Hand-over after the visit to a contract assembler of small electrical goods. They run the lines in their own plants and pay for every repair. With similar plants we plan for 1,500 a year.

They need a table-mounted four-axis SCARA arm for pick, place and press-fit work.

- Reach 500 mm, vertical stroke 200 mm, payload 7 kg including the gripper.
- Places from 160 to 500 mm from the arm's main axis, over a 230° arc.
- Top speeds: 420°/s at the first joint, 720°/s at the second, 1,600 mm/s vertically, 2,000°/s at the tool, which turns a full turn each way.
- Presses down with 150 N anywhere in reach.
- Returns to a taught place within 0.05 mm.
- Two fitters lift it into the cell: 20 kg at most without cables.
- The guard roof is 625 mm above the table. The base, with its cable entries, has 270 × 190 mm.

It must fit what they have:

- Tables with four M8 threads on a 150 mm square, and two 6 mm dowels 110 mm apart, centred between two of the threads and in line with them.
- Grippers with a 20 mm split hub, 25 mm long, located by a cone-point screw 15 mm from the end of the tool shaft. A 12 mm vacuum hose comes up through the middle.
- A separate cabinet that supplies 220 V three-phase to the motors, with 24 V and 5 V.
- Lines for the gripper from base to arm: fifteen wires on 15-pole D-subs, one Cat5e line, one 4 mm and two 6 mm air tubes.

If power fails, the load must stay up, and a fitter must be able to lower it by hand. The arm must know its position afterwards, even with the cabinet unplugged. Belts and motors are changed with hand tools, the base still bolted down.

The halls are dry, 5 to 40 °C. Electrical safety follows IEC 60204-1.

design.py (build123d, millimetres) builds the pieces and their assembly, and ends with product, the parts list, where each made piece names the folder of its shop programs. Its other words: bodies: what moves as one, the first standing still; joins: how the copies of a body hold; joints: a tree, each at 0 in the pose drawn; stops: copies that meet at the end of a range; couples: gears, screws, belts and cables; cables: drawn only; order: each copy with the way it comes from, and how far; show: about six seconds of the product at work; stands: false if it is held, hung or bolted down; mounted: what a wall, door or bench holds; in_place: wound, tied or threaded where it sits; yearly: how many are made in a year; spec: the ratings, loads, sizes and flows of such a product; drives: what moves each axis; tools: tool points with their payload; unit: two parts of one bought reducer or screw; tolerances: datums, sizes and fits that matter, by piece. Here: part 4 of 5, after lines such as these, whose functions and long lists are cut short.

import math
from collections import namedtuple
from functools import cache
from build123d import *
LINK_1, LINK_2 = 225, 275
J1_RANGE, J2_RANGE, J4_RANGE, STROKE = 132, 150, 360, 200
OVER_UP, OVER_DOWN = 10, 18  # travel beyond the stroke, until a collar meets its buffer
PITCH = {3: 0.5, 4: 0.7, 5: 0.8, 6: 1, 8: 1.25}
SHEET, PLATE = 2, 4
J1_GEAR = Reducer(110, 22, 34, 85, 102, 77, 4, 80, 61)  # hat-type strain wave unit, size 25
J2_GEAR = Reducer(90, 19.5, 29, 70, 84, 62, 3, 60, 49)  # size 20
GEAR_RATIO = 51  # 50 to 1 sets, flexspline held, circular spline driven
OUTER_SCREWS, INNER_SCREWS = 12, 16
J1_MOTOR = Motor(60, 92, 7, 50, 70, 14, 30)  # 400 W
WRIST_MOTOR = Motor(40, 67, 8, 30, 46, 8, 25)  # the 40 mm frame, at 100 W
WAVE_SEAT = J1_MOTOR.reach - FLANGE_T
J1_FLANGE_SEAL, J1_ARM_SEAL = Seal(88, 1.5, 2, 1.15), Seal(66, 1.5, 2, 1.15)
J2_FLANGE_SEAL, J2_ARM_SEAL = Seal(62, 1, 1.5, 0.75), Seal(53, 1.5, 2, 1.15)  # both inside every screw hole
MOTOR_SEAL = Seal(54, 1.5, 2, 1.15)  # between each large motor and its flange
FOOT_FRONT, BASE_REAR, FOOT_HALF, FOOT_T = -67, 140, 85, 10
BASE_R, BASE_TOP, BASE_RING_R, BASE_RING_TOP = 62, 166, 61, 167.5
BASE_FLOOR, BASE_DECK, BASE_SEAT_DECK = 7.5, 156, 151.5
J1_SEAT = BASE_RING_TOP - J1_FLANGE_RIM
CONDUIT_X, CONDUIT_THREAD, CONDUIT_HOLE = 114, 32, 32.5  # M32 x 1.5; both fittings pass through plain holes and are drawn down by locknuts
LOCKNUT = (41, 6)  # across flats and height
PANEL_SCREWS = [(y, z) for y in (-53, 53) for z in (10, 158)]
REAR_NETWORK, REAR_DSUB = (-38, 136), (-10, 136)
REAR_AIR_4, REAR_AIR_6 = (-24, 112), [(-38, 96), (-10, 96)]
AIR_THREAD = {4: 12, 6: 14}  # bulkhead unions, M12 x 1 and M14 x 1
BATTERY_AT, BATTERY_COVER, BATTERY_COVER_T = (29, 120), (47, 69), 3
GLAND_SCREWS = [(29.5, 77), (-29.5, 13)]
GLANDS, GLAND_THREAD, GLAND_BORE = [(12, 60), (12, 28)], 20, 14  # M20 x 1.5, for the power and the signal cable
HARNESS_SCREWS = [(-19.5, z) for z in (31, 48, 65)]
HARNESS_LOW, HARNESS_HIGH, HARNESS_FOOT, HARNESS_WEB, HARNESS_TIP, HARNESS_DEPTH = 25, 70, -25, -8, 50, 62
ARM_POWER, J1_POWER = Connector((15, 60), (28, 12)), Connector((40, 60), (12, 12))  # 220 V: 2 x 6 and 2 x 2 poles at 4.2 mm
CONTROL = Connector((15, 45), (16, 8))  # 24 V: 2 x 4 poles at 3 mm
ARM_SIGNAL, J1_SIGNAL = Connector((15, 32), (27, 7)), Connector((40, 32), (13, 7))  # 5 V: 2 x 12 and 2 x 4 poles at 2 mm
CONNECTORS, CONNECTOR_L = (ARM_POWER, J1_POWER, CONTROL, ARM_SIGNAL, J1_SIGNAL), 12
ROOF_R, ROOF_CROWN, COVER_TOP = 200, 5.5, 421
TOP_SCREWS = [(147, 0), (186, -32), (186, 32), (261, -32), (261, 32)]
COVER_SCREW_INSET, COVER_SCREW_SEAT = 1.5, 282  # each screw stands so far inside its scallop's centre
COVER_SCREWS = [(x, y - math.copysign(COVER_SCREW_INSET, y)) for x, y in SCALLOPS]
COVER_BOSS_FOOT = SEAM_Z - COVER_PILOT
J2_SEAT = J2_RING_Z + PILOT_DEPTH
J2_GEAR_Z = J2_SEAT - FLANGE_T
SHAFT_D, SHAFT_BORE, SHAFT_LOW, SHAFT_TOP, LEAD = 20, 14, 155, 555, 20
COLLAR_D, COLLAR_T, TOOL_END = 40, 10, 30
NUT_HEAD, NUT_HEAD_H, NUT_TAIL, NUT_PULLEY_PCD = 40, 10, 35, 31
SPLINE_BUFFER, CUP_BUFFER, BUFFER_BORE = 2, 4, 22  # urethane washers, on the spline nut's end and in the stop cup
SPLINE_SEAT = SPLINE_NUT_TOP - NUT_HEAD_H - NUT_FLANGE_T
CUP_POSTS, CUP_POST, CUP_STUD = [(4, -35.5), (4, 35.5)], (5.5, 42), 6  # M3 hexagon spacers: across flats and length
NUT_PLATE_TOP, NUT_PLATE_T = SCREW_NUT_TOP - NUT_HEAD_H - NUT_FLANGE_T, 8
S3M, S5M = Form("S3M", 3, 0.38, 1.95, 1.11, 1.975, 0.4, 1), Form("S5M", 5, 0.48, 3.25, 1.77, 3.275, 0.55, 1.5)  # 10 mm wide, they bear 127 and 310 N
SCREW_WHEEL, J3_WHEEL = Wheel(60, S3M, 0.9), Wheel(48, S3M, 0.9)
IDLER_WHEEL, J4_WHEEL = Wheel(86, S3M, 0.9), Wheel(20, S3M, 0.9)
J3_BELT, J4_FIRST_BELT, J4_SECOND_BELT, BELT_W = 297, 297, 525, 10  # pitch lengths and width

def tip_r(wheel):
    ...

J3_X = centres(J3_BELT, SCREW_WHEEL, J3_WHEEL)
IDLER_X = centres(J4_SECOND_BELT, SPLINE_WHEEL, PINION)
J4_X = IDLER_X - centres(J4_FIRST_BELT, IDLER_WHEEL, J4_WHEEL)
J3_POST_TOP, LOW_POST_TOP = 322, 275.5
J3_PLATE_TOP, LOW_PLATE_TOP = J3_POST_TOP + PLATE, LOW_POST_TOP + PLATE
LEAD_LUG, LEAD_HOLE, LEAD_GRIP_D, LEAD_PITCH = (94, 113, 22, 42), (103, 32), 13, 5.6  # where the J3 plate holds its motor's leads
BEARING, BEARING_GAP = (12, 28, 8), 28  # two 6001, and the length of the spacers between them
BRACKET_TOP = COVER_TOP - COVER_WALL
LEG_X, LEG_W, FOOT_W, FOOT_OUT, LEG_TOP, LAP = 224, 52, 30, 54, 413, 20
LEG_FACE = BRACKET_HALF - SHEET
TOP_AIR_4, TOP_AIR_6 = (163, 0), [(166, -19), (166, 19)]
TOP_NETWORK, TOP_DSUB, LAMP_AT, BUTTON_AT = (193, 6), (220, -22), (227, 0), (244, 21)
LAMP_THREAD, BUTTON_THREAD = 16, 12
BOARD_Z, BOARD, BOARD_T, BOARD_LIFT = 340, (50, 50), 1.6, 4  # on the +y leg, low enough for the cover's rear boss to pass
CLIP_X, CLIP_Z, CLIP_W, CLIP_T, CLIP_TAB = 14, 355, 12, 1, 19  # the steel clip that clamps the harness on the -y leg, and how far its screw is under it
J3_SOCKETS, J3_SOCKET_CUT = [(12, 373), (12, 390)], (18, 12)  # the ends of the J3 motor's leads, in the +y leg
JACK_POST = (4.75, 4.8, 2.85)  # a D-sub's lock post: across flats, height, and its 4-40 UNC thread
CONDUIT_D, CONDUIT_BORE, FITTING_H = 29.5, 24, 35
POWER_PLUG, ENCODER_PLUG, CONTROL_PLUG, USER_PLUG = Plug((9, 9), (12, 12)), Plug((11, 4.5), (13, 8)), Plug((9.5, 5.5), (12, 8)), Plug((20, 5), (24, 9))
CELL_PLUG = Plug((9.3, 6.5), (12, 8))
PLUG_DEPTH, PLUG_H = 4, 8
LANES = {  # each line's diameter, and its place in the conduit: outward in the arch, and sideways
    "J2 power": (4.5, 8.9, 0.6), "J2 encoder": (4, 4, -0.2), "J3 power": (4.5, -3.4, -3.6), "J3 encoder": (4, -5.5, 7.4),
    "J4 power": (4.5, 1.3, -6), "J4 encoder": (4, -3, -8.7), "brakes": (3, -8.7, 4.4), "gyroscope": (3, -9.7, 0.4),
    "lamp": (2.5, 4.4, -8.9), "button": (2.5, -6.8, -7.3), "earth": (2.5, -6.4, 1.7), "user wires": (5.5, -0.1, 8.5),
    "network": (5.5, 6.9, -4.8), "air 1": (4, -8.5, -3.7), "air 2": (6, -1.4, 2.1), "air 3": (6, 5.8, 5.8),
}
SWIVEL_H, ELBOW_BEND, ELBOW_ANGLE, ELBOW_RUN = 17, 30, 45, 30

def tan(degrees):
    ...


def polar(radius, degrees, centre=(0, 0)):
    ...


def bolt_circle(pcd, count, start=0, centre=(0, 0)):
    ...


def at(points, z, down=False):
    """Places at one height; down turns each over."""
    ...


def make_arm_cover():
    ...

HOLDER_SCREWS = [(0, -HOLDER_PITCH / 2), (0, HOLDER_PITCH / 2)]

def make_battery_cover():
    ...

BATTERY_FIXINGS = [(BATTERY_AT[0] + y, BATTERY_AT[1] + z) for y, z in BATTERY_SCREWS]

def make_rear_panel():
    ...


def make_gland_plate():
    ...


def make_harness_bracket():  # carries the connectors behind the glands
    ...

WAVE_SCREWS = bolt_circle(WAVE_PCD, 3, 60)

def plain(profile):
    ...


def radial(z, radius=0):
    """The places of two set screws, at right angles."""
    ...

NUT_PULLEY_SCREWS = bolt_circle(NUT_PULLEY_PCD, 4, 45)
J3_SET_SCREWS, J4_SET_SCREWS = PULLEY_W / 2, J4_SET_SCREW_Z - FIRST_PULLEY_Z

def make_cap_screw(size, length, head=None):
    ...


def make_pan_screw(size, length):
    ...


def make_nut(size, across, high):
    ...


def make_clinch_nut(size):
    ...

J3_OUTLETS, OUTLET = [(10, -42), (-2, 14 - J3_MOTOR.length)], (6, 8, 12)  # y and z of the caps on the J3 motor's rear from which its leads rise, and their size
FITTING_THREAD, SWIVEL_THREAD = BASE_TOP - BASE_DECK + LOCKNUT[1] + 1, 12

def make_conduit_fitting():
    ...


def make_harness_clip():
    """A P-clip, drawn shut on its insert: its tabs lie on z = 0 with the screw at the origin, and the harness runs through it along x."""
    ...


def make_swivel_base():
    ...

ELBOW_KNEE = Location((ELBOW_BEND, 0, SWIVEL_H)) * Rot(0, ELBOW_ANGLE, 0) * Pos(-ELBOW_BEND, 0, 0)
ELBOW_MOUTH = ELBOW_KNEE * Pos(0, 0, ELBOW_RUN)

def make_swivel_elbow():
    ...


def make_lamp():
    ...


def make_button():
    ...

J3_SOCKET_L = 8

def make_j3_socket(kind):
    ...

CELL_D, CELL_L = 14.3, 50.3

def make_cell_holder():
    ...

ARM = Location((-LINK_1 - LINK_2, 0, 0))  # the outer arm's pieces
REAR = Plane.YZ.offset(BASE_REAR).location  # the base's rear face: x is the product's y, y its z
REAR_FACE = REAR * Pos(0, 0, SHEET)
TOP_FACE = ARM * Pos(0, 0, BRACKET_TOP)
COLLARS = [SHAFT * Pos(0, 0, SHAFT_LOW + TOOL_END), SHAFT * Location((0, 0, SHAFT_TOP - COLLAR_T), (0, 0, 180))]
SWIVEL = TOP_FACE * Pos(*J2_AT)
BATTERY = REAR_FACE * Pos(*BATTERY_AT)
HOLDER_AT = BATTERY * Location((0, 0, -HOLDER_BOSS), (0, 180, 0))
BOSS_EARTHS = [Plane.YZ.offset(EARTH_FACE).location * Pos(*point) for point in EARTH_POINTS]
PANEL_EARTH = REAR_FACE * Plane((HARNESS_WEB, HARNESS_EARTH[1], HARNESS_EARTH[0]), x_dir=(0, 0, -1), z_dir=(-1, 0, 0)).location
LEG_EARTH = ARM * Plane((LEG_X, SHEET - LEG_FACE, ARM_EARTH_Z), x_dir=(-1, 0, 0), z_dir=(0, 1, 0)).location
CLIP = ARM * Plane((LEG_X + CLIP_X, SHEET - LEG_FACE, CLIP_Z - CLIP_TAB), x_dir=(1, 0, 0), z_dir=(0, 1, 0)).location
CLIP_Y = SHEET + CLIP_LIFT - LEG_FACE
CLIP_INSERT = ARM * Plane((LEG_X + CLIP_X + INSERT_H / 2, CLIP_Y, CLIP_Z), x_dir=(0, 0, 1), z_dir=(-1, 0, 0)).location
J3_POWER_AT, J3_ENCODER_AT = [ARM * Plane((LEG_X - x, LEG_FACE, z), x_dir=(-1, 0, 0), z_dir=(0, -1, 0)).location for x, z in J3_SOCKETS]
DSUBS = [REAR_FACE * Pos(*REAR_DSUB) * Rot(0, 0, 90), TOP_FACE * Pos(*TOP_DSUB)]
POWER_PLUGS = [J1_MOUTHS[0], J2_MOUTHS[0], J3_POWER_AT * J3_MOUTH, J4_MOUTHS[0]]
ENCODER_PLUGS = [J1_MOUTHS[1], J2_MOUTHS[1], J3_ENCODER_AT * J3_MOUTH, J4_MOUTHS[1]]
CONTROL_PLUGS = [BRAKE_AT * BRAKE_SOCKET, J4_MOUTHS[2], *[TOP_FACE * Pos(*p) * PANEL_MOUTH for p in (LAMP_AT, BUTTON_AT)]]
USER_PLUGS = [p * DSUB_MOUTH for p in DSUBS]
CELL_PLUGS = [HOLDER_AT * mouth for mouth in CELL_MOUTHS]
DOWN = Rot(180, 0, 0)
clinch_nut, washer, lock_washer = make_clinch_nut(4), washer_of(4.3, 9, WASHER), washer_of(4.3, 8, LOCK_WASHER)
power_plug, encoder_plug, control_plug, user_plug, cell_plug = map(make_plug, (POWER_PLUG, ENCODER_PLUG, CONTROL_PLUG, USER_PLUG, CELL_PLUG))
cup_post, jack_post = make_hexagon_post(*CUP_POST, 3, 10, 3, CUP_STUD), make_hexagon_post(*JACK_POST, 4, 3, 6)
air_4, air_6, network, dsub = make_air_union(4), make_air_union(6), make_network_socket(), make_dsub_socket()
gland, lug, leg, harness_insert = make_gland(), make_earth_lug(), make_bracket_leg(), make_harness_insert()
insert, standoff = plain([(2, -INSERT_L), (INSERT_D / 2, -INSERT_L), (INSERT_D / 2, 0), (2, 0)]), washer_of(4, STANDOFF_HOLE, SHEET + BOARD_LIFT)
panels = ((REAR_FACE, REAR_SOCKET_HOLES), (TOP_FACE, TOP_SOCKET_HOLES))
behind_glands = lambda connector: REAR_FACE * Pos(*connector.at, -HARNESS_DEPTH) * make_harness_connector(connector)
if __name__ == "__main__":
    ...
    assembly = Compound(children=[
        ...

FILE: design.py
        *[p * air_4 for p in (REAR_FACE * Pos(*REAR_AIR_4), TOP_FACE * Pos(*TOP_AIR_4))],  # Air union 4
        *[p * make_nut(AIR_THREAD[4], 14, 4) for p in (REAR_FACE * Pos(*REAR_AIR_4) * Rot(0, 0, 30), TOP_FACE * Pos(*TOP_AIR_4) * Rot(0, 0, 30))],  # Air union nut 4
        *[face * p * air_6 for face, points in ((REAR_FACE, REAR_AIR_6), (TOP_FACE, TOP_AIR_6)) for p in at(points, 0)],  # Air union 6
        *[face * p * Rot(0, 0, 30) * make_nut(AIR_THREAD[6], 17, 4) for face, points in ((REAR_FACE, REAR_AIR_6), (TOP_FACE, TOP_AIR_6)) for p in at(points, 0)],  # Air union nut 6
        *[p * network for p in (REAR_FACE * Pos(*REAR_NETWORK) * Rot(0, 0, -90), TOP_FACE * Pos(*TOP_NETWORK))],  # Network socket
        *[p * dsub for p in DSUBS],  # D-sub socket
        *[face * p * make_pan_screw(3, 6) for face, points in panels for p in at(points[:2], 1.5)],  # Socket screw
        *[face * p * jack_post for face, points in panels for p in at(points[2:], 1)],  # Jack post
        *[face * p * make_nut(3, 5.5, 2.4) for face, points in panels for p in at(points, -SHEET, down=True)],  # Socket nut
        TOP_FACE * Pos(*LAMP_AT) * make_lamp(),  # Run lamp-1
        TOP_FACE * Pos(*LAMP_AT, -SHEET) * DOWN * make_nut(LAMP_THREAD, 19, 3),  # Lamp nut-1
        TOP_FACE * Pos(*BUTTON_AT) * make_button(),  # Brake button-1
        TOP_FACE * Pos(*BUTTON_AT, -SHEET) * DOWN * make_nut(BUTTON_THREAD, 14, 2),  # Button nut-1
        SWIVEL * Rot(0, 0, 30) * make_swivel_base(),  # Swivel base-1
        SWIVEL * make_swivel_elbow(),  # Swivel elbow-1
        Location((CONDUIT_X, 0, BASE_TOP)) * make_conduit_fitting(),  # Conduit fitting-1
        *[p * DOWN * Rot(0, 0, 30) * make_nut(CONDUIT_THREAD, *LOCKNUT) for p in (Location((CONDUIT_X, 0, BASE_DECK)), SWIVEL * Pos(0, 0, -SHEET))],  # Conduit locknut
        *[p * harness_insert for p in (Location((CONDUIT_X, 0, BASE_DECK)), CLIP_INSERT)],  # Harness insert
        CLIP * make_harness_clip(),  # Harness clip-1
        CLIP * Pos(0, 0, -SHEET) * DOWN * clinch_nut,  # Clip clinch nut-1
        CLIP * Pos(0, 0, 2 * CLIP_T) * make_pan_screw(4, 8),  # Clip screw-1
        J3_POWER_AT * make_j3_socket(POWER_PLUG),  # J3 power socket-1
        J3_ENCODER_AT * make_j3_socket(ENCODER_PLUG),  # J3 encoder socket-1
        *[p * power_plug for p in POWER_PLUGS],  # Plug
        *[p * encoder_plug for p in ENCODER_PLUGS],  # Encoder plug
        *[p * control_plug for p in CONTROL_PLUGS],  # Control plug
        *[p * user_plug for p in USER_PLUGS],  # User plug
        ARM * make_arm_cover(),  # Arm cover-1
        *[ARM * p * insert for p in at(COVER_SCREWS, COVER_BOSS_FOOT, down=True)],  # Cover insert
        *[ARM * p * make_cap_screw(4, 12) for p in at(COVER_SCREWS, COVER_SCREW_SEAT, down=True)],  # Cover screw
        *[ARM * p * make_pan_screw(4, 10) for p in at(TOP_SCREWS, COVER_TOP)],  # Top screw
        REAR * make_rear_panel(),  # Rear panel-1
        *[REAR_FACE * p * make_pan_screw(4, 10) for p in at(PANEL_SCREWS, 0)],  # Panel screw
        *[REAR * p * clinch_nut for p in at(BATTERY_FIXINGS + GLAND_SCREWS, 0, down=True)],  # Panel clinch nut
        REAR_FACE * make_gland_plate(),  # Gland plate-1
        *[REAR_FACE * p * make_pan_screw(4, 8) for p in at(BATTERY_FIXINGS, BATTERY_COVER_T) + at(GLAND_SCREWS, SHEET)],  # Lid screw
        *[REAR_FACE * p * Rot(0, 0, 30) * gland for p in at(GLANDS, SHEET)],  # Cable gland
        *[REAR_FACE * p * make_nut(GLAND_THREAD, 26, 6) for p in at(GLANDS, 0, down=True)],  # Gland locknut
        REAR_FACE * make_harness_bracket(),  # Harness bracket-1
        *[REAR_FACE * p * make_pan_screw(3, 6) for p in at(HARNESS_SCREWS, SHEET)],  # Harness bracket screw
        *[REAR_FACE * p * make_clinch_nut(3) for p in at(HARNESS_SCREWS, -SHEET, down=True)],  # Harness clinch nut
        behind_glands(ARM_POWER),  # Harness connector-1
        behind_glands(J1_POWER),  # J1 power connector-1
        behind_glands(CONTROL),  # Control connector-1
        behind_glands(ARM_SIGNAL),  # Signal connector-1
        behind_glands(J1_SIGNAL),  # J1 signal connector-1
        BATTERY * make_battery_cover(),  # Battery cover-1
        HOLDER_AT * make_cell_holder(),  # Cell holder-1
        *[HOLDER_AT * p * make_pan_screw(2.2, 6.5) for p in at(HOLDER_SCREWS, 1.5)],  # Holder screw
        HOLDER_AT * Location((0, CELL_L / 2, 4.5 + CELL_D / 2), (90, 0, 0)) * plain([(0, 0), (CELL_D / 2, 0), (CELL_D / 2, 49.1), (2.55, 49.1), (2.55, CELL_L), (0, CELL_L)]),  # Encoder battery-1
        *[p * cell_plug for p in CELL_PLUGS],  # Cell plug
    ])


# ================================================================ the harness
UP, UNDER, BACK, AHEAD, LEFT, RIGHT = [0, 0, 1], [0, 0, -1], [1, 0, 0], [-1, 0, 0], [0, 1, 0], [0, -1, 0]
MOUTH = (SWIVEL * ELBOW_MOUTH).position
ARCH_R = (CONDUIT_X - MOUTH.X) / (1 + math.cos(math.radians(ELBOW_ANGLE)))
ARCH_CENTRE = (CONDUIT_X - ARCH_R, MOUTH.Z - ARCH_R * math.sin(math.radians(ELBOW_ANGLE)))
CONNECTOR_FACE = BASE_REAR + SHEET - HARNESS_DEPTH
OUTSIDE, SHEATH_END = BASE_REAR + 30, BASE_REAR - 12  # the two controller cables come in through their glands, and part into their branches
CABLE_BEND = 3.2  # diameters


def station(body, point, heading):
    return [body, [round(v, 2) for v in point], [round(v, 3) for v in Vector(heading).normalized()]]


def laid(body, corners, d):
    """A cable's points along straight runs, with bends between them."""
    corners = [Vector(c) for c in corners]
    ways = [(b - a).normalized() for a, b in zip(corners, corners[1:])]
    marks = [(corners[0], ways[0])]
    for corner, into, out in zip(corners[1:], ways, ways[1:]):
        lead = CABLE_BEND * d * tan(into.get_angle(out) / 2)
        marks += [(corner - into * lead, into), (corner + out * lead, out)]
    marks.append((corners[-1], ways[-1]))
    return [station(body, *mark) for k, mark in enumerate(marks) if not k or (mark[0] - marks[k - 1][0]).dot(mark[1]) > 1]


def arch(out=0, y=0):
    """The conduit's arch from the base to the elbow's mouth, or a lane in it: so far outward and sideways."""
    rows = [("base", 0), ("conduit elbow", 90), ("conduit elbow", 180 - ELBOW_ANGLE)]
    spots = [(body, polar(ARCH_R + out, angle, ARCH_CENTRE), polar(1, angle + 90)) for body, angle in rows]
    return [station(body, (p[0], y, p[1]), (way[0], 0, way[1])) for body, p, way in spots]


def outlet(place, kind, run):
    """The last straight run into a plug."""
    return [(place * Pos(kind.body[0] / 2 + step, 0, PLUG_H / 2)).position for step in (run, 0)]


def barrel(place, run):
    """The last straight run into an earth lug."""
    return [(place * Pos(14 + step, 0, 2)).position for step in (run, 0)]


def to_boss(k):
    """Back along the harness bracket and round into one of the base's earth lugs."""
    corner, end = barrel(BOSS_EARTHS[k], 10)
    return [corner - Vector(20, 0, 0), corner, end]


def on_arm(*points):
    return [(ARM * Pos(*p)).position for p in points]


def through_conduit(name, finish, in_base, turn, in_arm):
    """A cable from the base along its lane in the conduit, down through the swivel and the clip, to x = turn and on to its end in the outer arm."""
    d, out, y = LANES[name]
    knee = (SWIVEL * ELBOW_KNEE * Pos(-out, y, 0)).position
    throat = [station("conduit elbow", knee, (-tan(ELBOW_ANGLE), 0, -1)), station("conduit elbow", (-LINK_1 - out, y, BRACKET_TOP + SWIVEL_H), UNDER)]
    rise = laid("base", [*in_base[:-1], (CONDUIT_X + out, y, in_base[-1]), (CONDUIT_X + out, y, BASE_TOP + FITTING_H)], d)
    mouth = BRACKET_TOP - SWIVEL_THREAD
    free = on_arm((LINK_2 - out, y, mouth), (LINK_2 - out, y, mouth - 8), (LINK_2 - out, CLIP_Y + y, CLIP_Z + out), (turn, CLIP_Y + y, CLIP_Z + out))
    return {"d": d, "finish": finish, "through": rise + arch(out, y) + throat + laid("outer arm", free + in_arm, d)}


def back_of(connector, aside, turn):
    """The first run out of a harness connector, so far aside of its middle, to x = turn."""
    y, z = connector.at
    return [(CONNECTOR_FACE - CONNECTOR_L, y + aside, z), (turn, y + aside, z)]


def from_connector(connector, aside, turn, high):
    """Out of a harness connector, up at x = turn to the height high, and back under the conduit: a loop that lets the rear panel out."""
    first = back_of(connector, aside, turn)
    return [*first, (*first[1][:2], high), high]


def from_panel(place, depth, turn, across, low):
    """From a fitting on the rear panel, in a loop, to under the conduit."""
    y, z = place
    return [(BASE_REAR + SHEET - depth, y, z), (turn, y, z), (turn, across, low), low]


def up_to(place, depth, drop):
    """Up into a fitting on the connector plate."""
    return on_arm((*place, drop), (*place, BRACKET_TOP - depth))


def in_body(body, d, finish, corners):
    return {"d": d, "finish": finish, "through": laid(body, corners, d)}


def branch(gland, offset, connector, d, run):
    """Part of a controller cable: in its sheath through the gland, and on to its connector."""
    y, z, end = gland[0] + offset[0], gland[1] + offset[1], CONNECTOR_FACE + CONNECTOR_L
    return in_body("base", d, "black rubber", [(OUTSIDE, y, z), (SHEATH_END - run, y, z), (end + run, *connector.at), (end, *connector.at)])


def j3_lead(k, name, finish, side, way_up, high):
    """One of the J3 motor's own leads: from its cap through the grip to its socket."""
    (y, z), (x, socket_z) = J3_OUTLETS[k], J3_SOCKETS[k]
    cap, grip = (J3_X + (WRIST_MOTOR.frame + OUTLET[0]) / 2, y, J3_POST_TOP + z + OUTLET[2] / 2), (LEAD_HOLE[0], LEAD_HOLE[1] + side * LEAD_PITCH / 2)
    end = (LEG_X - x - J3_SOCKET_CUT[0] / 2 - 1, LEG_FACE + J3_SOCKET_L / 2, socket_z)
    return in_body("outer arm", LANES[name][0], finish, on_arm(cap, (*cap[:2], cap[2] + 10), *way_up, (*grip, J3_POST_TOP - 11), (*grip, high), (end[0] - 25, *end[1:]), end))


def harness():
    power, signal, earth, backup = "orange rubber", "black rubber", "green rubber", "red rubber"
    board_edge, board_y = LEG_X - BOARD[0] / 2, LEG_FACE + BOARD_LIFT + BOARD_T + 2.5
    mains, data = GLANDS
    j1_backup = [point + Vector(0, 3, 0) for point in outlet(ENCODER_PLUGS[0], ENCODER_PLUG, 17)]
    return [
        {"d": CONDUIT_D, "finish": "#1d1d1f rubber", "through": [station("base", (CONDUIT_X, 0, BASE_TOP + FITTING_H - 2), UP), *arch()]},
        *[in_body("base", GLAND_BORE - 0.5, signal, [(OUTSIDE, *gland), (SHEATH_END, *gland)]) for gland in GLANDS],
        branch(mains, (-2, 1), ARM_POWER, 8, 6), branch(mains, (4.4, 0), J1_POWER, 4.5, 7), branch(mains, (1, -4.6), CONTROL, 4, 6),
        branch(data, (-1, 2), ARM_SIGNAL, 8, 6), branch(data, (4.6, 0), J1_SIGNAL, 4, 7),
        # Each earth wire has a lug and a screw of its own, and those from the rear panel a loop that lets it out.
        in_body("base", 2.5, earth, [(OUTSIDE, mains[0] + 2, mains[1] + 5), (118, mains[0] + 2, mains[1] + 5), (118, 6, 82), (72, -8, 80), (72, -32, 74), *to_boss(0)]),
        in_body("base", 2.5, earth, [*barrel(PANEL_EARTH, 32)[::-1], (66, -34, 54), *to_boss(1)]),
        # The J1 leads lie in a loop under their motor, so that they can be plugged with the rear panel out.
        in_body("base", 4.5, power, [*back_of(J1_POWER, 0, 56), (-20, 34, 46), (-20, -34, 46), (42, -34, 46), *outlet(POWER_PLUGS[0], POWER_PLUG, 16)]),
        in_body("base", 4, signal, [*back_of(J1_SIGNAL, 0, 56), (-10, 34, 24), (-10, -18, 24), (40, -18, 24), *outlet(ENCODER_PLUGS[0], ENCODER_PLUG, 13.5)]),
        # The cell has two leads: one runs with the J1 encoder's cable into its plug, the other is spliced into the arm's three encoder cables behind their connector.
        in_body("base", 2, backup, [*outlet(CELL_PLUGS[0], CELL_PLUG, 33)[::-1], (56, 47, 82), (56, 45, 20), (-10, 34, 20), (-10, -18, 20), (44, -18, 20), *j1_backup]),
        in_body("base", 2, backup, [*outlet(CELL_PLUGS[1], CELL_PLUG, 30)[::-1], (92, 32, 80), (42, 32, 80), *back_of(ARM_SIGNAL, 12, 42)[::-1]]),
        through_conduit("J2 power", power, from_connector(ARM_POWER, -11, 53, 104), 214, [*on_arm((214, -12, 312)), *outlet(POWER_PLUGS[1], POWER_PLUG, 24)]),
        through_conduit("J2 encoder", signal, from_connector(ARM_SIGNAL, -11, 47, 118), 217, [*on_arm((217, 12, 316)), *outlet(ENCODER_PLUGS[1], ENCODER_PLUG, 24)]),
        through_conduit("J3 power", power, from_connector(ARM_POWER, 0, 53, 110), 190, outlet(POWER_PLUGS[2], POWER_PLUG, 16)),
        through_conduit("J3 encoder", signal, from_connector(ARM_SIGNAL, 2, 47, 124), 182, outlet(ENCODER_PLUGS[2], ENCODER_PLUG, 22)),
        through_conduit("J4 power", power, from_connector(ARM_POWER, 11, 53, 116), 164, outlet(POWER_PLUGS[3], POWER_PLUG, 20)),
        through_conduit("J4 encoder", signal, from_connector(ARM_SIGNAL, 7, 47, 130), 176, outlet(ENCODER_PLUGS[3], ENCODER_PLUG, 22)),
        # The two brakes' pairs share one sheath, which ends behind the clip.
        *[through_conduit("brakes", signal, from_connector(CONTROL, -5.5, 58, 92), 184, end)
          for end in ([*on_arm((152, -34, 352)), *outlet(CONTROL_PLUGS[0], CONTROL_PLUG, 24)], outlet(CONTROL_PLUGS[1], CONTROL_PLUG, 16))],
        through_conduit("gyroscope", signal, from_connector(ARM_SIGNAL, -6, 47, 86), 208, on_arm((board_edge - 17, 20, BOARD_Z + 2), (board_edge - 17, board_y, BOARD_Z), (board_edge - 3, board_y, BOARD_Z))),
        through_conduit("lamp", signal, from_connector(CONTROL, 4, 58, 96), 210, outlet(CONTROL_PLUGS[2], CONTROL_PLUG, 11)),
        through_conduit("button", signal, from_connector(CONTROL, 6.8, 58, 100), 222, outlet(CONTROL_PLUGS[3], CONTROL_PLUG, 14)),
        through_conduit("earth", earth, [*to_boss(2)[::-1], (90, -44, 30), (90, -44, 84), 124], 198, barrel(LEG_EARTH, 14)),
        through_conduit("user wires", "grey rubber", [*outlet(USER_PLUGS[0], USER_PLUG, 18)[::-1], (72, REAR_DSUB[0], 106), (72, 43.5, 108), 122], 189, outlet(USER_PLUGS[1], USER_PLUG, 19)),
        through_conduit("network", "grey rubber", from_panel(REAR_NETWORK, 26, 62, -14, 104), 206, up_to(TOP_NETWORK, 26, 366)),
        through_conduit("air 1", "blue plastic", from_panel(REAR_AIR_4, 14, 72, 14, 125), 188, up_to(TOP_AIR_4, 14, 380)),
        through_conduit("air 2", "blue plastic", from_panel(REAR_AIR_6[0], 14, 64, 2, 112), 188, up_to(TOP_AIR_6[0], 14, 376)),
        through_conduit("air 3", "grey plastic", from_panel(REAR_AIR_6[1], 14, 60, 40, 112), 200, up_to(TOP_AIR_6[1], 14, 378)),
        j3_lead(0, "J3 power", power, 1, [], 368), j3_lead(1, "J3 encoder", signal, -1, [(99, 0, 289)], 378),
    ]


# ================================================================ the product
def copies(name, last, first=1):
    return [f"{name}-{k}" for k in range(first, last + 1)]


def made(name, material, finish, **more):
    return {name: {"folder": name.lower().replace(" ", "_"), "material": material, "finish": finish, **more}}


def unit(name, finish, grams, material="steel", threads=()):
    return {"bought": name, "finish": finish, "material": material, "grams": grams, **({"threads": list(threads)} if threads else {})}


def thread(male, d, pitch, start, end, point=(0, 0)):
    return {"male": male, "d": d, "pitch": pitch, "from": [*point, start], "to": [*point, end]}


def taps(size, points, top, depth):
    return [thread(False, size, PITCH[size], top, top - depth, point) for point in points]


def radial_taps(z, wheel):
    """The two threads for a motor pulley's set screws."""
    return [{"male": False, "d": 4, "pitch": PITCH[4], "from": list(outer.position), "to": list(inner.position)} for outer, inner in zip(radial(z, tip_r(wheel)), radial(z, WRIST_MOTOR.shaft / 2))]


def put(names, way=UP, travel=30):
    return {"put": [names] if isinstance(names, str) else names, "from": list(way), "travel": travel}


def by_way(names, *moves):
    """A piece that comes in round corners; the moves lead from its place outward."""
    return {"put": names, "path": [list(move) for move in moves]}


def from_rear(names, drop):
    """In through the base's open rear, and up to its place."""
    return by_way(names, (0, 0, -drop), (BASE_REAR, 0, 0))


def group(name, first, *steps):
    return {"group": name, "steps": [{"put": [first] if isinstance(first, str) else first}, *steps]}


def hinge(name, on, moves, x, z, **more):
    return {"name": name, "type": "hinge", "on": on, "moves": moves, "at": [x, 0, z], "axis": UP, **more}


def reducer(joint, name, gear, grams):
    return {f"{joint} flexspline": unit(name, "steel", grams[0]),
            f"{joint} circular spline": unit(name, "steel", grams[1], threads=taps(gear.screw, bolt_circle(gear.inner_pcd, INNER_SCREWS), gear.height, 11)),
            f"{joint} wave generator": unit(name, "steel", grams[2], threads=taps(3, WAVE_SCREWS, WAVE_SEAT, 9))}


def servo(joint, name, grams, tapped_end=True):
    return {f"{joint} motor": unit(name, "black paint", grams[0], "aluminium"),
            f"{joint} rotor": unit(name, "steel", grams[1], threads=taps(4, [(0, 0)], J1_MOTOR.reach, 11) * tapped_end)}


def panel_nut(name, finish, grams, material, d, pitch, high):
    return unit(name, finish, grams, material, [thread(False, d, pitch, 0, high)])


def facing(place):
    return [round(v, 4) for v in Plane(place).z_dir]


def fittings(k, outer, inner):
    """The steps that fit the sockets and air unions to panel k."""
    return [put([f"Network socket-{k}", f"D-sub socket-{k}"], outer, 40), put(copies("Socket screw", 2 * k, 2 * k - 1) + copies("Jack post", 2 * k, 2 * k - 1), outer),
            put(copies("Socket nut", 4 * k, 4 * k - 3), inner), put([f"Air union 4-{k}", *copies("Air union 6", 2 * k, 2 * k - 1)], inner),
            put([f"Air union nut 4-{k}", *copies("Air union nut 6", 2 * k, 2 * k - 1)], outer)]


def set_screws(first):
    return [put(f"Set screw-{first}", BACK, 20), put(f"Set screw-{first + 1}", LEFT, 20)]


def wave_fixings(k, way):
    return [put(f"Wave generator washer-{k}", way), put([f"Motor shaft screw-{k}", *copies("Wave generator screw", 3 * k, 3 * k - 2)], way)]


def pose(j1, j2, j3, j4, seconds):
    x, y = polar(-LINK_1, j1)
    swivel = math.degrees(math.atan2(-y, CONDUIT_X - x)) - j1 - j2
    return {"move": {"J1": j1, "J2": j2, "J3": j3, "J4": j4, "conduit swivel": round(swivel)}, "seconds": seconds}


WHITE, SILVER, BLACK = "#e4e4ec paint", "#b7b8bb paint", "#1d1d1f plastic"
# The three castings are heat treated to T6 before they are machined; that step is left out
CAST, BAR, SHEET_STEEL, PLATE_STEEL, SCREW_STEEL = "aluminium A356", "aluminium 6061-T6", "steel DC01", "mild steel S235", "free-cutting steel 11SMnPb30"
HOUSING, BUFFER = "#e8e2d0 plastic", "urethane rubber"
BALL_SCREW, BALL_SPLINE = "ball screw spline shaft 20 x 20 x 400 with rotary screw nut", "rotary ball spline nut 20"
BRAKE, SWIVEL_FITTING = "spring-applied brake 24 V 7 W 1 N m", "swivel conduit elbow 45 deg M32"
SHAFT_X = -LINK_1 - LINK_2
SWIVEL_SWING = J2_RANGE + math.ceil(math.degrees(math.asin(CONDUIT_X / LINK_1)))
J3_LEAD_ENDS = ["J3 power socket-1", "J3 encoder socket-1"]
BASE_CONNECTORS = ["Harness connector-1", "J1 power connector-1", "Control connector-1", "Signal connector-1", "J1 signal connector-1"]
PLUGGED = {"Plug": ["J1 motor-1", "J2 motor-1", J3_LEAD_ENDS[0], "J4 motor-1"], "Encoder plug": ["J1 motor-1", "J2 motor-1", J3_LEAD_ENDS[1], "J4 motor-1"],
           "Control plug": ["Brake-1", "J4 motor-1", "Run lamp-1", "Brake button-1"], "User plug": copies("D-sub socket", 2), "Cell plug": ["Cell holder-1"] * 2}
STANDARD = {
    "ISO4762 M3x10": ["Wave generator screw"], "ISO4762 M3x16": ["Elbow screw"], "ISO4762 M3x35": ["J2 reducer screw"],
    "ISO4762 M4x10": ["Bracket screw"],
    "ISO4762 M4x12": ["Motor shaft screw", "Wrist motor screw", "Screw ring screw", "Collar screw", "Cover screw"],
    "ISO4762 M4x14": ["Motor screw"], "ISO4762 M4x16": ["Spline ring screw", "Housing screw", "Plate screw", "Tension screw", "Nut plate screw"],
    "ISO4762 M4x20": ["Shoulder screw"], "ISO4762 M4x25": ["Brake screw"], "ISO4762 M4x35": ["J1 reducer screw"],
    "ISO4762 M6x16": ["End screw"], "ISO4762 M8x25": ["Stop post screw"], "ISO4026 M4x5": ["Set screw"],
    "ISO10642 M3x8": ["Elbow cap screw"], "ISO10642 M3x10": ["Stop cup screw"], "ISO10642 M4x12": ["Spline pulley screw", "Screw pulley screw"],
    "ISO7045 M3x6": ["Socket screw", "Harness bracket screw"], "ISO7045 M3x10": ["Spline cover screw"], "ISO7045 M4x6": ["Earth screw"],
    "ISO7045 M4x8": ["Lid screw", "Base earth screw", "Clip screw"], "ISO7045 M4x10": ["Board screw", "Top screw", "Panel screw"], "ISO7045 M4x12": ["Tail screw"],
    "TAPPING 2.2x6.5": ["Holder screw"], "ISO7089 M4": ["Plate washer"], "ISO4035 M4": ["Tension nut"], "ISO4032 M3": ["Socket nut"], "ISO2338 4x12": ["Nut plate dowel"],
    "CLINCH M4": ["Top clinch nut", "Tail clinch nut", "Earth clinch nut", "Panel clinch nut", "Clip clinch nut"], "CLINCH M3": ["Harness clinch nut"],
    "STANDOFF M4x6": ["Board standoff"], "INSERT M4x8": ["Cover insert"],
    "BEARING 6001": ["Bearing inner ring", "Bearing outer ring"],
    **{f"ORING {seal.bore}x{seal.cord}": [f"{name} O-ring"] for name, seal in (("J1 flange", J1_FLANGE_SEAL), ("J1 arm", J1_ARM_SEAL), ("J2 flange", J2_FLANGE_SEAL), ("J2 arm", J2_ARM_SEAL), ("Motor", MOTOR_SEAL))},
}


def held_length(radius, length, limit):
    """The limit on how far a turned piece's face, at this radius, lies from its foot."""
    return {"features": [{"at": [0, radius, length], "place": limit}]}


product = {
    "name": "SCARA robot, 500 mm reach, 7 kg",
    "yearly": 1500,
    "pieces": {
        **made("Base", CAST, WHITE), **made("Inner arm", CAST, WHITE), **made("Outer arm frame", CAST, SILVER),
        **made("Arm cover", "PC-ABS V0", "#efeff6 plastic"), **made("Spline cover", "PC-ABS", "#d9d9e2 plastic"),
        **made("Shoulder cap", "PC-ABS", "#e4e4ec plastic"), **made("Battery cover", "PC-ABS V0", BLACK),
        **made("Elbow cap", "aluminium 5052-H32", WHITE), **made("Rear panel", SHEET_STEEL, WHITE), **made("Gland plate", SHEET_STEEL, "#1d1d1f paint"),
        **made("Harness bracket", SHEET_STEEL, "zinc steel"), **made("Connector bracket", SHEET_STEEL, "zinc steel"), **made("Bracket leg", SHEET_STEEL, "zinc steel"),
        **made("J3 motor plate", PLATE_STEEL, "zinc steel"), **made("J4 motor plate", PLATE_STEEL, "zinc steel"), **made("Intermediate plate", PLATE_STEEL, "zinc steel"),
        **made("Wave generator washer", PLATE_STEEL, "zinc steel"), **made("End washer", "alloy steel 42CrMo4", "blackened steel"),
        **made("J1 motor flange", BAR, "aluminium"), **made("J2 motor flange", BAR, "aluminium"), **made("Screw nut plate", BAR, "aluminium"), **made("Bearing housing", BAR, "aluminium"),
        **made("Spline nut pulley", BAR, "aluminium"), **made("Screw nut pulley", BAR, "aluminium"), **made("Intermediate pulley", BAR, "aluminium"), **made("Stop cup", BAR, "aluminium"),
        **made("Intermediate shaft", "steel C45", "blackened steel"), **made("Belt guide", SCREW_STEEL, "blackened steel"),
        **made("Brake hub", "steel C45", "blackened steel"), **made("Inner bearing spacer", SCREW_STEEL, "blackened steel"), **made("Outer bearing spacer", SCREW_STEEL, "blackened steel"),
        **made("Brake spacer", SCREW_STEEL, "blackened steel"), **made("Stop collar", SCREW_STEEL, "nickel"), **made("Stop post", BAR, "aluminium"), **made("Gyroscope board", "FR4", "green plastic"),  # solder mask
        **servo("J1", "AC servo motor 400 W 220 V 2.8 A, 7000 rpm max, 60 flange, shaft seal, absolute encoder", (880, 320)),
        **servo("J2", "AC servo motor 200 W 220 V 1.5 A, 7000 rpm max, 60 flange, shaft seal, absolute encoder", (610, 210)),
        **servo("J3", "AC servo motor 150 W 220 V 1.5 A, 7000 rpm max, 40 flange, absolute encoder, flying leads", (410, 100), False),
        **servo("J4", "AC servo motor 100 W 220 V 1.1 A, 7000 rpm max, 40 flange, absolute encoder, holding brake 24 V 0.32 N m", (540, 100), False),
        **reducer("J1", "strain wave reducer, hat type, size 25, 50:1", J1_GEAR, (640, 470, 200)),
        **reducer("J2", "strain wave reducer, hat type, size 20, 50:1", J2_GEAR, (390, 290, 130)),
        "Shaft": unit(BALL_SCREW, "chrome", 445),
        "Screw nut": unit(BALL_SCREW, "steel", 240, threads=taps(4, NUT_PULLEY_SCREWS, 0, 10)), "Screw nut ring": unit(BALL_SCREW, "steel", 150),
        # Shaft and both nuts are sold as one matched set, each nut with its own angular contact bearing; the spline nut is listed apart, as it is fitted first
        "Spline nut": unit(BALL_SPLINE, "steel", 200, threads=taps(4, NUT_PULLEY_SCREWS, 0, 10)), "Spline nut ring": unit(BALL_SPLINE, "steel", 130),
        "Brake": unit(BRAKE, "blackened steel", 190), "Brake disc": unit(BRAKE, "dark grey plastic", 10, "friction lining"),
        **{name: unit(f"timing belt {form.name} {length} x {BELT_W}", "black rubber", round(0.008 * form.pitch * length), "rubber")
           for name, form, length in (("J3 belt", S3M, J3_BELT), ("J4 first belt", S3M, J4_FIRST_BELT), ("J4 second belt", S5M, J4_SECOND_BELT))},
        **{name: unit(f"timing pulley S3M, {wheel.teeth} teeth, for a {BELT_W} mm belt, two flanges, bore 8 H7, two M4", "aluminium", grams, "aluminium", radial_taps(z, wheel))
           for name, wheel, z, grams in (("J3 motor pulley", J3_WHEEL, J3_SET_SCREWS, 58), ("J4 motor pulley", J4_WHEEL, J4_SET_SCREWS, 13))},
        "Spline nut buffer": unit(f"urethane washer {BUFFER_BORE} x {NUT_TAIL} x {SPLINE_BUFFER}, 90 Shore A, self-adhesive", "black rubber", 1.4, BUFFER),
        "Stop cup buffer": unit(f"urethane washer {BUFFER_BORE} x {COLLAR_D} x {CUP_BUFFER}, 90 Shore A, self-adhesive", "black rubber", 4, BUFFER),
        "Stop cup post": unit(f"hexagon spacer M3 x {CUP_POST[1]}, male-female", "zinc steel", 8, threads=[thread(True, 3, PITCH[3], 0, -CUP_STUD), *taps(3, [(0, 0)], CUP_POST[1], 10)]),
        "Jack post": unit("D-sub lock post 4-40 UNC, M3 stud", "nickel", 1, "brass", [thread(True, 3, PITCH[3], 0, -6), thread(False, JACK_POST[2], 0.635, JACK_POST[1], JACK_POST[1] - 4)]),
        "Motor key": unit("parallel key DIN 6885 A 5x5x14", "steel", 3), "Pulley key": unit("parallel key DIN 6885 A 4x4x8", "steel", 1),
        "J1 stop screw": unit("low head cap screw DIN 7984 M8x10", "steel", 8, threads=[thread(True, 8, 1.25, 0, -10)]),
        "Swivel base": unit(SWIVEL_FITTING, BLACK, 25, "PA6", [thread(True, CONDUIT_THREAD, 1.5, 0, -SWIVEL_THREAD)]), "Swivel elbow": unit(SWIVEL_FITTING, BLACK, 55, "PA6"),
        "Conduit locknut": panel_nut("locknut M32x1.5", BLACK, 5, "PA6", CONDUIT_THREAD, 1.5, LOCKNUT[1]),
        "Conduit fitting": unit("straight conduit fitting M32", BLACK, 42, "PA6", [thread(True, CONDUIT_THREAD, 1.5, 0, -FITTING_THREAD)]),
        "Harness insert": unit("slit multi-hole cord grip insert M32", "black rubber", 5, "rubber NBR"),
        "Lead grip": unit("slit two-hole cable grommet 13", "black rubber", 1, "rubber NBR"), "Harness clip": unit(f"steel P-clip DIN 3016-1, {CONDUIT_BORE} mm, band {CLIP_W} mm", "zinc steel", 11),
        "Cable gland": unit("cable gland M20x1.5, 10 to 14 mm", BLACK, 13, "PA6", [thread(True, GLAND_THREAD, 1.5, 0, -9)]),
        "Gland locknut": panel_nut("locknut M20x1.5", BLACK, 2, "PA6", GLAND_THREAD, 1.5, 6),
        **{f"Air union {tube}": unit(f"push-in bulkhead union {tube} mm", "nickel", 4 * tube, "brass", [thread(True, d, 1, 7.5, -SHEET)]) for tube, d in AIR_THREAD.items()},
        **{f"Air union nut {tube}": panel_nut(f"bulkhead nut M{d}x1", "nickel", tube / 2, "brass", d, 1, 4) for tube, d in AIR_THREAD.items()},
        "Network socket": unit("RJ45 panel coupler Cat5e, shielded", BLACK, 12, "PBT"), "D-sub socket": unit("D-sub socket DA-15", "nickel", 10),
        "Run lamp": unit("dome indicator lamp 24 V 0.5 W, red, M16", "#d81e1e plastic", 10, "PC", [thread(True, LAMP_THREAD, 1, 0, -18)]),
        "Lamp nut": panel_nut("panel nut M16x1", BLACK, 1, "PA6", LAMP_THREAD, 1, 3),
        "Brake button": unit("momentary push button 24 V 2 A, M12", "stainless steel", 9, threads=[thread(True, BUTTON_THREAD, 0.75, 0, -18)]),
        "Button nut": panel_nut("panel nut M12x0.75", "nickel", 1, "brass", BUTTON_THREAD, 0.75, 2),
        "Plug": unit("keyed motor power plug, 4 poles, 250 V 9 A", "orange plastic", 3, "PA6"), "Encoder plug": unit("keyed encoder plug, 6 poles, 30 V 1 A", BLACK, 2, "PA6"),
        "Control plug": unit("keyed plug, 2 poles, 24 V 2 A", HOUSING, 2, "PA6"), "User plug": unit("keyed plug, 15 poles, 30 V 0.5 A", HOUSING, 3, "PA6"),
        "J3 power socket": unit("snap-in motor power socket, 4 poles, 250 V 9 A", "orange plastic", 4, "PA6"), "J3 encoder socket": unit("snap-in encoder socket, 6 poles, 30 V 1 A", BLACK, 4, "PA6"),
        "Harness connector": unit("snap-in connector, 12 poles at 4.2 mm, 250 V 9 A", "orange plastic", 18, "PA6"),
        "J1 power connector": unit("snap-in connector, 4 poles at 4.2 mm, 250 V 9 A", "orange plastic", 7, "PA6"),
        "Control connector": unit("snap-in connector, 8 poles at 3 mm, 24 V 5 A", HOUSING, 6, "PA6"),

        "Signal connector": unit("snap-in connector, 24 poles at 2 mm, 30 V 2 A", BLACK, 7, "PA6"), "J1 signal connector": unit("snap-in connector, 8 poles at 2 mm, 30 V 2 A", BLACK, 3, "PA6"),
        "Earth lug": unit("ring terminal M4, for one wire of 1.5 mm2", "tin", 1, "copper"), "Earth lock washer": unit("toothed lock washer DIN 6798 A 4.3", "zinc steel", 0.2),
        "Cell holder": unit("AA cell holder with 0.1 A resettable fuse and two 2-pole sockets in parallel", BLACK, 8, "PP"), "Cell plug": unit("keyed battery plug, 2 poles, 30 V 1 A", "red plastic", 1, "PA6"),
        "Encoder battery": unit("lithium primary cell ER14505 3.6 V", "#5b3fa0 plastic", 18),
        **{name: {"bought": size} for size, names in STANDARD.items() for name in names},
    },
    "bodies": {
        "base": ["Base-1"],
        "inner arm": ["Inner arm-1", "Shoulder cap-1", "Elbow cap-1", "Elbow cap screw-1", "J1 circular spline-1", "J2 circular spline-1", "J1 arm O-ring-1", "J2 arm O-ring-1",
                      *copies("Shoulder screw", INNER_SCREWS), *copies("Elbow screw", INNER_SCREWS)],
        "outer arm": ["Outer arm frame-1", "J2 motor flange-1", "J2 motor-1", *copies("Motor screw", 8, 5), "Motor O-ring-2", "J2 flange O-ring-1", "J2 flexspline-1", *copies("J2 reducer screw", OUTER_SCREWS),
                      "Stop post-1", "Stop post screw-1", "Spline nut ring-1", *copies("Spline ring screw", 6), "Intermediate plate-1", "Bearing housing-1", *copies("Housing screw", 3),
                      *copies("Bearing outer ring", 2), "J4 second belt-1", "J4 first belt-1", "J3 belt-1", "J4 motor plate-1", "J3 motor plate-1", "J3 motor-1", "J4 motor-1",
                      *copies("Wrist motor screw", 4), *copies("Brake spacer", 3), "Brake-1", *copies("Brake screw", 3), *copies("Plate washer", 9), *copies("Plate screw", 9),
                      "Outer bearing spacer-1", "Lead grip-1", *copies("Tension screw", 4), *copies("Tension nut", 4), *copies("Nut plate dowel", 2),
                      "Stop cup-1", "Stop cup buffer-1", *copies("Stop cup post", 2), *copies("Stop cup screw", 2), "Screw nut plate-1", *copies("Nut plate screw", 3), "Screw nut ring-1", *copies("Screw ring screw", 6),
                      "Spline cover-1", *copies("Spline cover screw", 3), "Connector bracket-1", *copies("Bracket leg", 2), *copies("Bracket screw", 4), *copies("Top clinch nut", 5), *copies("Tail clinch nut", 2),
                      *copies("Tail screw", 2), *copies("Board standoff", 3), "Gyroscope board-1", *copies("Board screw", 3), "Earth clinch nut-2", "Earth lug-2", "Earth lock washer-2", "Earth screw-2",
                      "Air union 4-2", "Air union nut 4-2", *copies("Air union 6", 4, 3), *copies("Air union nut 6", 4, 3), "Network socket-2", "D-sub socket-2", *copies("Socket screw", 4, 3), *copies("Jack post", 4, 3), *copies("Socket nut", 8, 5),
                      "Run lamp-1", "Lamp nut-1", "Brake button-1", "Button nut-1", "Swivel base-1", "Conduit locknut-2", "Harness clip-1", "Harness insert-2", "Clip clinch nut-1", "Clip screw-1",
                      "J3 power socket-1", "J3 encoder socket-1", *copies("Plug", 4, 2), *copies("Encoder plug", 4, 2), *copies("Control plug", 4), "User plug-2",
                      "Arm cover-1", *copies("Cover insert", 4), *copies("Cover screw", 4), *copies("Top screw", 5)],
        "spline nut": ["Spline nut-1", "Spline nut pulley-1", *copies("Spline pulley screw", 4), "Spline nut buffer-1"],
        "shaft": ["Shaft-1", *copies("Stop collar", 2), *copies("Collar screw", 2)],
        "screw nut": ["Screw nut-1", "Screw nut pulley-1", *copies("Screw pulley screw", 4)],
        **{f"J{k} rotor": [f"J{k} rotor-1", f"J{k} wave generator-1", f"Motor key-{k}", f"Wave generator washer-{k}", f"Motor shaft screw-{k}", *copies("Wave generator screw", 3 * k, 3 * k - 2)] for k in (1, 2)},
        "J3 rotor": ["J3 rotor-1", "J3 motor pulley-1", "Brake hub-1", "Brake disc-1", *copies("Set screw", 6, 3)],
        "J4 rotor": ["J4 rotor-1", "J4 motor pulley-1", *copies("Set screw", 2)],
        "intermediate shaft": ["Intermediate shaft-1", "Intermediate pulley-1", "Pulley key-1", "Belt guide-1", *copies("Bearing inner ring", 2), "Inner bearing spacer-1", *copies("End washer", 2), *copies("End screw", 2)],
        "conduit elbow": ["Swivel elbow-1"],
    },
    "joins": [
        ["Shoulder cap-1", "Inner arm-1", "snap"],
        *[[leg, "Connector bracket-1", "weld"] for leg in copies("Bracket leg", 2)],  # spot welded
        *[[dowel, "Outer arm frame-1", "press"] for dowel in copies("Nut plate dowel", 2)],
        *[[spacer, "Brake-1", "glue"] for spacer in copies("Brake spacer", 3)],  # retaining compound
        ["Spline nut buffer-1", "Spline nut-1", "glue"], ["Stop cup buffer-1", "Stop cup-1", "glue"],
        *[[collar, "Shaft-1", "clamp"] for collar in copies("Stop collar", 2)],
        # Nuts and standoffs are self-clinching: the sheet flows into a groove in each shank
        *[[nut, "Connector bracket-1", "press"] for nut in (*copies("Top clinch nut", 5), *copies("Tail clinch nut", 2))],
        *[[standoff, "Bracket leg-2", "press"] for standoff in copies("Board standoff", 3)], *[[nut, "Bracket leg-1", "press"] for nut in ("Earth clinch nut-2", "Clip clinch nut-1")],
        *[[nut, "Rear panel-1", "press"] for nut in copies("Panel clinch nut", 4)], *[[nut, "Harness bracket-1", "press"] for nut in ("Earth clinch nut-1", *copies("Harness clinch nut", 3))],
        ["Harness insert-1", "Conduit fitting-1", "press"], ["Harness insert-2", "Harness clip-1", "clamp"], ["Lead grip-1", "J3 motor plate-1", "press"],
        *[[insert, "Arm cover-1", "press"] for insert in copies("Cover insert", 4)],  # pressed in hot
        *[[f"{plug}-{k + 1}", host, "press"] for plug, hosts in PLUGGED.items() for k, host in enumerate(hosts)],
        *[[socket, "Bracket leg-2", "snap"] for socket in J3_LEAD_ENDS],
        *[[connector, "Harness bracket-1", "snap"] for connector in BASE_CONNECTORS], ["Encoder battery-1", "Cell holder-1", "snap"],
    ],
    "joints": [
        # The controller ends J1 and J2; one degree on, the arm's lug meets a stop screw and the stop post meets the inner arm.
        hinge("J1", "base", "inner arm", 0, BASE_RING_TOP + J1_GEAR.ring / 2, range=[-J1_RANGE, J1_RANGE]),
        hinge("J2", "inner arm", "outer arm", -LINK_1, J2_GEAR_Z - J2_GEAR.ring / 2, range=[-J2_RANGE, J2_RANGE]),
        hinge("J4", "outer arm", "spline nut", SHAFT_X, SPLINE_SEAT, range=[-J4_RANGE, J4_RANGE]),
        {"name": "J3", "type": "slide", "on": "spline nut", "moves": "shaft", "at": [SHAFT_X, 0, SPLINE_SEAT], "axis": UP, "range": [-STROKE - OVER_DOWN, OVER_UP]},  # the stroke and its margins
        hinge("J1 motor", "base", "J1 rotor", 0, J1_SEAT - 30), hinge("J2 motor", "outer arm", "J2 rotor", -LINK_1, J2_SEAT + 30),
        # One turn of J4 alone moves the shaft by one lead, so the J3 drive works "with" J4: it adds 450 degrees of its motor to each turn of J4.
        hinge("screw nut", "outer arm", "screw nut", SHAFT_X, NUT_PLATE_TOP), hinge("J3 motor", "outer arm", "J3 rotor", SHAFT_X + J3_X, J3_POST_TOP - 25),
        hinge("intermediate shaft", "outer arm", "intermediate shaft", SHAFT_X + IDLER_X, LOW_PLATE_TOP + BEARING[2]),
        hinge("J4 motor", "outer arm", "J4 rotor", SHAFT_X + J4_X, LOW_PLATE_TOP + 25),
        # The elbow turns in its base on the outer arm, on the J2 axis, and the conduit keeps it pointing to the base's fitting.
        hinge("conduit swivel", "outer arm", "conduit elbow", -LINK_1, BRACKET_TOP + 8, range=[-SWIVEL_SWING, SWIVEL_SWING], holds_by="load"),
    ],
    "stops": [{"joint": "J3", "at": OVER_UP, "between": ["Stop collar-1", "Spline nut buffer-1"]}, {"joint": "J3", "at": -STROKE - OVER_DOWN, "between": ["Stop collar-2", "Stop cup buffer-1"]}],
    "couples": [
        {"follows": "J1 motor", "drive": "J1", "ratio": GEAR_RATIO, "between": ["J1 wave generator-1", "J1 circular spline-1"], "unit": True},
        {"follows": "J2 motor", "drive": "J2", "ratio": -GEAR_RATIO, "between": ["J2 wave generator-1", "J2 flexspline-1"], "unit": True},
        {"follows": "screw nut", "drive": "J3", "ratio": -360 / LEAD, "between": ["Screw nut-1", "Shaft-1"], "unit": True},
        {"follows": "J3 motor", "drive": "screw nut", "between": ["J3 motor pulley-1", "Screw nut pulley-1"], "belt": "J3 belt-1"},
        {"follows": "intermediate shaft", "drive": "J4", "between": ["Intermediate shaft-1", "Spline nut pulley-1"], "belt": "J4 second belt-1"},
        {"follows": "J4 motor", "drive": "intermediate shaft", "between": ["J4 motor pulley-1", "Intermediate pulley-1"], "belt": "J4 first belt-1"},
    ],
    # There are no vents: the motors' heat passes through their flanges and plates into the castings.
    "drives": [
        {"joint": "J1", "by": ["J1 motor-1", "J1 rotor-1"], "rated": 48, "peak": 127, "speed": 420},
        {"joint": "J2", "by": ["J2 motor-1", "J2 rotor-1"], "rated": 24, "peak": 73, "speed": 720},
        {"joint": "J3", "by": ["J3 motor-1", "J3 rotor-1"], "rated": 165, "peak": 495, "speed": 1600, "brake": True, "with": "J4"},
        {"joint": "J4", "by": ["J4 motor-1", "J4 rotor-1"], "rated": 3.4, "peak": 7, "speed": 2000, "brake": True},  # the motor gives 10; at the controller's 7 the belts pull 62 and 200 N
    ],
    "tools": [{"on": "Shaft-1", "at": [SHAFT_X, 0, SHAFT_LOW], "payload_kg": 7}],
    # Rails, all from the control cabinet through the two glands to the five connectors:
    #   220 V three-phase from four inverters: J1 2.8 A (8.5 peak), J2 and J3 1.5 A (4.6), J4 1.1 A (3.3), each by its own orange four-core cable with earth.
    #     J1 takes the four poles of its own connector, the three others the twelve of the harness connector.
    #   24 V 1 A, by the eight poles of the control connector: the J3 and J4 brakes (0.3 A each, one four-core cable that forks in the arm), from the cabinet's
    #     brake output or, while it is held, the brake button; the run lamp (20 mA) from a cabinet output.
    #   5 V 1 A, by the two signal connectors (4 and 16 poles used): four absolute encoders and the gyroscope board, each by its own black cable with an RS-485 pair to the cabinet's inputs.
    #   3.6 V from the cell behind the battery cover: the encoders' backup, by one red two-core lead to J1 and one to J2, J3 and J4.
    #     Both stay on the robot's side of the connectors, so all four keep their counts with the controller cable off.
    #   Earth: from the power cable, past the connectors, to the base. Two more wires lead from bosses of their own to the rear panel's bracket and to the arm's:
    #     five wire ends, five lugs, five screws, so that cable, panel and harness each come off alone.
    #   The cabinet holds the mains fuses, each inverter's overcurrent trip and the fuses of the 24 V and 5 V rails.
    #   The cabinet's two-channel stop button cuts the inverters and the brake output, so both brakes fall in.
    #     A relay in each inverter then shorts its motor: that slows J1 and J2, and lets the shaft sink gently while the brake button is held.
    #   User lines from panel to panel: 15 wires of 0.5 A, one Cat5e line, air tubes of 4, 6 and 6 mm.
    # The lines lie loose between the two inserts, in the base's fitting and in the arm's clip, 0.8 m, and twist there by 300 degrees a metre at most; they are robot cable for 360.
    "cables": harness(),
    # Screws in the drives and the sockets' nuts get threadlocker, the keys retaining compound, and the reducers their grease.
    "order": [
        {"put": ["Base-1"]},
        put(copies("J1 stop screw", 2)),
        group("J1 motor", ["J1 motor-1", "J1 rotor-1"], put("Motor key-1", BACK, 15)),
        group("J1 motor unit", "J1 motor flange-1", put("Motor O-ring-1", UNDER), put("@J1 motor", UNDER, 40), put(copies("Motor screw", 4), UNDER, 100)),
        put("@J1 motor unit", UP, 120), put("J1 flange O-ring-1"),
        put(["J1 flexspline-1", "J1 circular spline-1", "J1 wave generator-1"], UP, 40), put(copies("J1 reducer screw", OUTER_SCREWS), UP, 50), *wave_fixings(1, UP),
        put("J1 arm O-ring-1"), put("Inner arm-1", UP, 50), put(copies("Shoulder screw", INNER_SCREWS), UP, 45), put("Shoulder cap-1"), put("J2 arm O-ring-1", UP, 45),
        group("J2 motor", ["J2 motor-1", "J2 rotor-1"], put("Motor key-2", AHEAD, 15)),
        group("J2 drive", "J2 motor flange-1", put("Motor O-ring-2"), put("@J2 motor", UP, 40), put(copies("Motor screw", 8, 5), UP, 80), put("J2 flange O-ring-1", UNDER),
              put(["J2 flexspline-1", "J2 circular spline-1", "J2 wave generator-1"], UNDER, 40), *wave_fixings(2, UNDER)),
        group("outer arm", "Outer arm frame-1", put(copies("Nut plate dowel", 2)), put("@J2 drive", UNDER, 90), put(copies("J2 reducer screw", OUTER_SCREWS), UNDER, 50), put("Stop post-1", UNDER), put("Stop post screw-1", UNDER, 40)),
        put("@outer arm", UP, 50), put(copies("Elbow screw", INNER_SCREWS), UNDER), put("Elbow cap-1", UNDER), put("Elbow cap screw-1", UNDER),
        put(["Spline nut ring-1", "Spline nut-1"], UP, 110), put(copies("Spline ring screw", 6), UP, 80), put("Spline nut buffer-1", UNDER),
        put("Spline nut pulley-1", UP, 60), put(copies("Spline pulley screw", 4), UP, 60),
        group("intermediate unit", "Bearing housing-1", put(["Bearing inner ring-2", "Bearing outer ring-2"], UNDER, 55), put(["Inner bearing spacer-1", "Outer bearing spacer-1"], UNDER, 45),
              put(["Bearing inner ring-1", "Bearing outer ring-1"], UNDER), put("Intermediate plate-1", UNDER, 40), put(copies("Housing screw", 3), UP, 55),
              put("Belt guide-1", UNDER), put("Intermediate shaft-1", UNDER, 65), put("End washer-1"), put("End screw-1"),
              put("Pulley key-1", BACK, 15), put("Intermediate pulley-1", UNDER), put("End washer-2", UNDER), put("End screw-2", UNDER),
              put(copies("Tension nut", 4, 2), BACK, 15), put(copies("Tension screw", 4, 2), BACK)),
        # The second belt is set first, by equal turns of the two screws against the frame's posts; then the first, by the screw against the J4 motor plate.
        put("@intermediate unit", UP, 80), {"put": ["J4 second belt-1"], "in_place": "wound"}, put(copies("Plate washer", 2)), put(copies("Plate screw", 2), UP, 50),
        group("J4 drive", ["J4 motor-1", "J4 rotor-1"], put("J4 motor plate-1", UNDER, 55), put(copies("Wrist motor screw", 4, 3), UP, 105), put("J4 motor pulley-1", UNDER), *set_screws(1)),
        put("@J4 drive", UP, 80), {"put": ["J4 first belt-1"], "in_place": "wound"}, put(copies("Plate washer", 6, 3)), put(copies("Plate screw", 6, 3), UP, 50),
        group("ball screw", ["Shaft-1", "Screw nut-1", "Screw nut ring-1"], put("Screw nut plate-1", UNDER, 160), put(copies("Screw ring screw", 6)), put(copies("Stop cup post", 2)),
              put("Screw nut pulley-1", UP, 250), put(copies("Screw pulley screw", 4), UP, 40)),
        # The shaft is run through its stroke with the nut plate's screws loose; they are tightened with the shaft fully down.
        put("@ball screw", UP, 200), put(copies("Nut plate screw", 3), UP, 60),
        group("J3 drive", ["J3 motor-1", "J3 rotor-1"], put("J3 motor plate-1", UP, 60), put(copies("Wrist motor screw", 2), UNDER, 85), put("Lead grip-1", UP, 15),
              put("J3 motor pulley-1"), *set_screws(3), put("Brake hub-1"), *set_screws(5), put("Tension nut-1", BACK, 15), put("Tension screw-1", BACK)),
        put("@J3 drive", UP, 140), {"put": ["J3 belt-1"], "in_place": "wound"}, put(copies("Plate washer", 9, 7)), put(copies("Plate screw", 9, 7)),
        group("stop cup", "Stop cup-1", put("Stop cup buffer-1")), put("@stop cup", UP, 250), put(copies("Stop cup screw", 2)),
        # The brake brings its spacers with it, so nothing stands beside the motor's pulley while the J3 belt goes on or off.
        group("brake", ["Brake-1", "Brake disc-1"], put(copies("Brake spacer", 3), UNDER, 15)), put("@brake"), put(copies("Brake screw", 3), UP, 50),
        group("harness clamp", "Harness insert-2", put("Harness clip-1", BACK, 20)),
        group("bracket", "Connector bracket-1", put(copies("Bracket leg", 2), UNDER),
              put(copies("Top clinch nut", 5), UNDER, 15), put(copies("Tail clinch nut", 2), AHEAD, 15), put(copies("Board standoff", 3), RIGHT, 15),
              put(["Earth clinch nut-2", "Clip clinch nut-1"], RIGHT, 15), *fittings(2, UP, UNDER), put(["Run lamp-1", "Brake button-1"]), put(["Lamp nut-1", "Button nut-1"], UNDER),
              # The harness comes made up, with conduit, fittings and plugs; neither fitting turns while its locknut is drawn up.
              put(["Swivel base-1", "Swivel elbow-1"]), put("Conduit locknut-2", UNDER), put([*copies("Control plug", 4, 3), "User plug-2"], UNDER, 15),
              put("@harness clamp", LEFT, 15), put("Earth lug-2", LEFT, 15), put("Earth lock washer-2", LEFT, 15), put(["Earth screw-2", "Clip screw-1"], LEFT, 15)),
        put("@bracket", UP, 100), put(copies("Bracket screw", 4), UP, 40), put("Tail screw-2", BACK), put("Gyroscope board-1", LEFT), put(copies("Board screw", 3), LEFT),
        put(J3_LEAD_ENDS, LEFT), by_way(["Plug-3", "Encoder plug-3"], (0, -5, 0), (-30, 0, 0), (0, 70, 0)), put("Control plug-1"),
        by_way(["Plug-2", "Encoder plug-2"], (0, 0, 25), (10, 0, 0), (0, -90, 0)), by_way(["Plug-4", "Encoder plug-4", "Control plug-2"], (5, 0, 0), (0, 0, 12), (0, -90, 0)),
        put("Conduit fitting-1"), from_rear(["Conduit locknut-1"], 15), from_rear(["Harness insert-1"], 25),
        # The cover hangs on the conduit; the elbow is turned to the front while the cover passes over it.
        group("arm cover", "Arm cover-1", put(copies("Cover insert", 4), UNDER, 15)),
        put("@arm cover", UP, 280), put(copies("Top screw", 5)), put("Tail screw-1", BACK), put(copies("Cover screw", 4), UNDER, 55),
        put("Spline cover-1", UNDER, 80), put(copies("Spline cover screw", 3), UNDER),
        put("Stop collar-1", UNDER, 45), put("Stop collar-2"), *[put(f"Collar screw-{k + 1}", facing(place * Rot(-90, 0, 0))) for k, place in enumerate(COLLARS)],
        group("gland plate", "Gland plate-1", put(copies("Cable gland", 2), BACK), put(copies("Gland locknut", 2), AHEAD, 15)),
